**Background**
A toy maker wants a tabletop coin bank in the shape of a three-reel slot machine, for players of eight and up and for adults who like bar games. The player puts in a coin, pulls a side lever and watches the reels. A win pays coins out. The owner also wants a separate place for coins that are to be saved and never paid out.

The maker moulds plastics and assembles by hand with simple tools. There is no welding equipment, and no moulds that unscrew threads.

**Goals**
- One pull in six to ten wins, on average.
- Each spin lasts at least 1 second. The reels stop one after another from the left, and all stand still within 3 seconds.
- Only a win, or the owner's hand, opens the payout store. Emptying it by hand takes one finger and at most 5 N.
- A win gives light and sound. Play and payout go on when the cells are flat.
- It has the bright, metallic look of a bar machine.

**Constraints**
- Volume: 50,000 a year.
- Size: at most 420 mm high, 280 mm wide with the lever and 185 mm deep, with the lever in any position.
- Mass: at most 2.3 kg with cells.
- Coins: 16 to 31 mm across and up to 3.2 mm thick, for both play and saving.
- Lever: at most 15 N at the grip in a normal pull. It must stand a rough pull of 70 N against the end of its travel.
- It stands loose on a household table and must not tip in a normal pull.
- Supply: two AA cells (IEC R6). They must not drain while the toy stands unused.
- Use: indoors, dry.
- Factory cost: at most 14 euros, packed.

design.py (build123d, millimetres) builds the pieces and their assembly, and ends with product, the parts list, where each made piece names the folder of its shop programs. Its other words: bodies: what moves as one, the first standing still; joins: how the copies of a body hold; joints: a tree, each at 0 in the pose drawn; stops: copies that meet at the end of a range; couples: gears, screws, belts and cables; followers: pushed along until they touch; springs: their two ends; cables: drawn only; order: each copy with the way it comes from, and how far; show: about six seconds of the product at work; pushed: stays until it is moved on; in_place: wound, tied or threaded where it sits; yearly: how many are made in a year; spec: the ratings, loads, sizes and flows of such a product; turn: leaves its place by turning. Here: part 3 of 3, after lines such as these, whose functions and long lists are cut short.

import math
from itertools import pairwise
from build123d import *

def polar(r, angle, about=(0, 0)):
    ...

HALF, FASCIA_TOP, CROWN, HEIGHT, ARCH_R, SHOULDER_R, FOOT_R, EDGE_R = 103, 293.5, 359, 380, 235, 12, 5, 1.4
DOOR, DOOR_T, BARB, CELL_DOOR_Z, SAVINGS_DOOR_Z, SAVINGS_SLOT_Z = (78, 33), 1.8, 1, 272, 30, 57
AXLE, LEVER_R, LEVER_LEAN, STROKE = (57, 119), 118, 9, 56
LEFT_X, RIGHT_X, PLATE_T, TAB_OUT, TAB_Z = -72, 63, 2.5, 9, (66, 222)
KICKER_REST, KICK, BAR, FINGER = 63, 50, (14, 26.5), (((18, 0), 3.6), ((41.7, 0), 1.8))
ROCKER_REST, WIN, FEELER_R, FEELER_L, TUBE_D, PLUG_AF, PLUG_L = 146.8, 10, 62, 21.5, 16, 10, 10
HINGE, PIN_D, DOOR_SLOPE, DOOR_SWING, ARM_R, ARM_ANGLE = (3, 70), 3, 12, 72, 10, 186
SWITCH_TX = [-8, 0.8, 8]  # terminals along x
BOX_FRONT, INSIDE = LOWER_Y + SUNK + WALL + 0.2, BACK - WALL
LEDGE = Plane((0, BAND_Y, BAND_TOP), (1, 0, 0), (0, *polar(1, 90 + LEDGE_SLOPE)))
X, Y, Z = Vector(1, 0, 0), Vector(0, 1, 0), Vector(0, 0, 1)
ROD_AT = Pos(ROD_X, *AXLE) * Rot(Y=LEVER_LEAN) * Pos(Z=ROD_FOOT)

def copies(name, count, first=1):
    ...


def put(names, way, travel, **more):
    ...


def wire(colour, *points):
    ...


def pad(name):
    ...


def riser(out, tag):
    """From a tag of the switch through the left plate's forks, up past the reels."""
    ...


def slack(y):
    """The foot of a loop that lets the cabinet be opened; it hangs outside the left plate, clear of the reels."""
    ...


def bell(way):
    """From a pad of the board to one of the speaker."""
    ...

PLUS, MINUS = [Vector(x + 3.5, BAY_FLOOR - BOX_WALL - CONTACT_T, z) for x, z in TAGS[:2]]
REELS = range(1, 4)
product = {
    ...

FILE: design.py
    "cables": [
        wire("red", *riser(1, SWITCH_TX[0]), (LEFT_X, 30, 300), slack(62), PLUS - 15 * Y, PLUS),
        wire("orange", *riser(2.6, SWITCH_TX[1]), (-55, 20, 300), pad("CELLS") + (0, 15, -3), pad("CELLS")),
        wire("black", MINUS, MINUS - 15 * Y, slack(58), pad("GND") + (0, 15, -3), pad("GND")),
        *[wire("yellow", *bell(way)) for way in (-1, 1)],
    ],
    "spec": {"size": [252, 164.5, HEIGHT], "volts": 3,
             "work": [{"drive": "lever", "by": "hand", "out": "kicker", "travel": KICK}, {"drive": "release", "by": "finger", "out": "trapdoor", "travel": DOOR_SWING}], "loads": [{"joint": "lever", "newtons": 70}]},
    "order": [  # soldering the wires is left out
        {"group": "rocker", "steps": [{"put": ["Kicker-1"]}, {"group": "tube", "steps": [{"put": ["Rocker-1"]}, put("Trip crank-1", X, 15)]}, put("@tube", (0, *polar(-1, KICKER_REST + 20)), 80), put("Damper rotor-1", -X, 25)]},
        {"group": "driver", "steps": [{"put": ["Driver-1"]}, put("Catch-1", -X, 10), put("Catch spring-1", -X, 15), put("Washer-1", -X, 10), put("Stud screw-1", -X, 10)]},
        *[{"group": f"reel {k}", "steps": [{"put": [f"Reel-{k}"]}, {"put": [f"Reel strip-{k}"], "in_place": "wound"}]} for k in REELS],

        {"group": "reel unit", "steps": [
            {"put": ["Left plate-1"]}, put(["Switch-1", "Switch lever-1", "Switch tags-1"], X, 20), put(copies("Switch screw", 2), X, 20), put(copies("Tie rod", 2, 3), -X, 150), put("Main axle-1", X, 20),
            put("@rocker", X, 150), put(["Damper-1", "Damper pinion-1"], -X, 25), put(copies("Damper screw", 2), -X, 20), put("@driver", X, 40), put("Right plate-1", X, 60), put(copies("Clip", 2, 3), -Y, 20), put(["Main spring-1", *copies("Return spring", 2)], Y - Z / 2, 80),
            *[put(f"@reel {k}", Y + Z, 130) for k in REELS], put("Tie rod-1", -X, 150),
            *[put(f"Stop lever-{k}", Y, 40) for k in REELS], put("Tie rod-2", -X, 150), put(copies("Clip", 2), -Y, 20), put(copies("Stop spring", 3), Y - Z, 70)]},
        {"group": "coin box", "steps": [
            {"put": ["Coin box-1"]}, put("Trapdoor-1", -Y, 50), put("Hinge pin-1", X, 80), put("Clip-5", -Y, 20), put("Door arm-1", X, 20),
            put(["Latch-1", "Release-1"], X, 70), put(copies("Washer", 2, 2), X, 60), put(copies("Stud screw", 2, 2), X, 60), put("Catch spring-2", Z, 30), put("Catch spring-3", X, 20)]},

        {"group": "header", "steps": [
            {"put": ["Header-1"]}, {"group": "board", "steps": [{"put": ["Board-1"]}, put("LED-1", Y, 10)]}, put("Dome-1", Y, 40), {"put": ["@board"], "path": [[0, 0, -12], [0, 30, 0]]}, put(copies("Board screw", 2), Y, 20)]},

        {"group": "housing", "steps": [
            {"put": ["Housing-1"]}, put(["Speaker-1", "Speaker cone-1", "Speaker gasket-1", "Speaker pads-1"], -Y, 120), put("Savings box-1", -Y, 120), put(copies("Box screw", 2, 4), -Y, 120),
            put("Ballast-1", -Y, 120), put(copies("Washer", 2, 4), -Y, 120), put(copies("Ballast screw", 2), -Y, 120),
            {"group": "bridge", "steps": [{"put": ["Bridge-1"]}, put("Cell spring-1", -X, 10)]}, {"group": "terminal", "steps": [{"put": ["Terminal-2"]}, put("Cell spring-2", X, 10)]},
            put("@bridge", Y, 30), put("@terminal", Y, 30), put("Terminal-1", Y, 30)]},
        {"put": ["Fascia-1"]}, put(copies("Button", 3), LEDGE.z_dir, 30),
        put("@coin box", Y, 70), put(copies("Box screw", 3), Y, 60), put("@reel unit", Y, 40), put(copies("Plate screw", 4), Y, 120),
        put("@header", -Y, 60), put("@housing", Y, 130), put(copies("Case screw", 6), Y, 130),
        {"group": "lever", "steps": [{"put": ["Hub-1"]}, put("Lever rod-1", Plane(ROD_AT).z_dir, 20), put("Ball-1", Plane(ROD_AT).z_dir, 20)]},
        put("Collar-1", X, 15), put("@lever", X, 30), put("Lever screw-1", X, 60), put(copies("Foot", 4), -Z, 10),
        put(["Pane-1", *[f"{name} panel-1" for name in ("Header", "Upper", "Lower", "Left", "Right")]], -Y, 40), put(copies("Cell", 2), Y, 30),
        *[{"put": [f"Door-{k}"], "turn": {"at": [-DOOR[0] / 2, INSIDE, z], "axis": [0, 0, 1], "angle": 20}, "path": [[4, 1.5, 0], [0, 20, 0]]} for k, z in ((1, CELL_DOOR_Z), (2, SAVINGS_DOOR_Z))],
        *[{"put": [name], "path": [[0, 0, 3.5], [0, -60, 0]]} for name in copies("Token", 6)],
    ],
    "show": [{"move": {"lever": KICK}, "seconds": 0.9}, {"move": {"lever": STROKE}, "seconds": 0.3},
             {"move": {"kicker": 0, "reel 1": 120, "reel 2": 120, "reel 3": 120}, "seconds": 0.15, "steady": True},
             {"move": {"lever": 0, "reel 1": 1147.5, "reel 2": 1160, "reel 3": 1150, "rocker": 23}, "seconds": 1.1, "steady": True},
             {"move": {"catch": 0, "reel 2": 1417.5, "reel 3": 1420, "rocker": 19.5}, "seconds": 0.3, "steady": True},
             {"move": {"reel 3": 1687.5, "rocker": 16}, "seconds": 0.3, "steady": True},
             {"move": {"rocker": -WIN}, "seconds": 2.5, "steady": True}, {"light": True, "seconds": 1.2}],
}
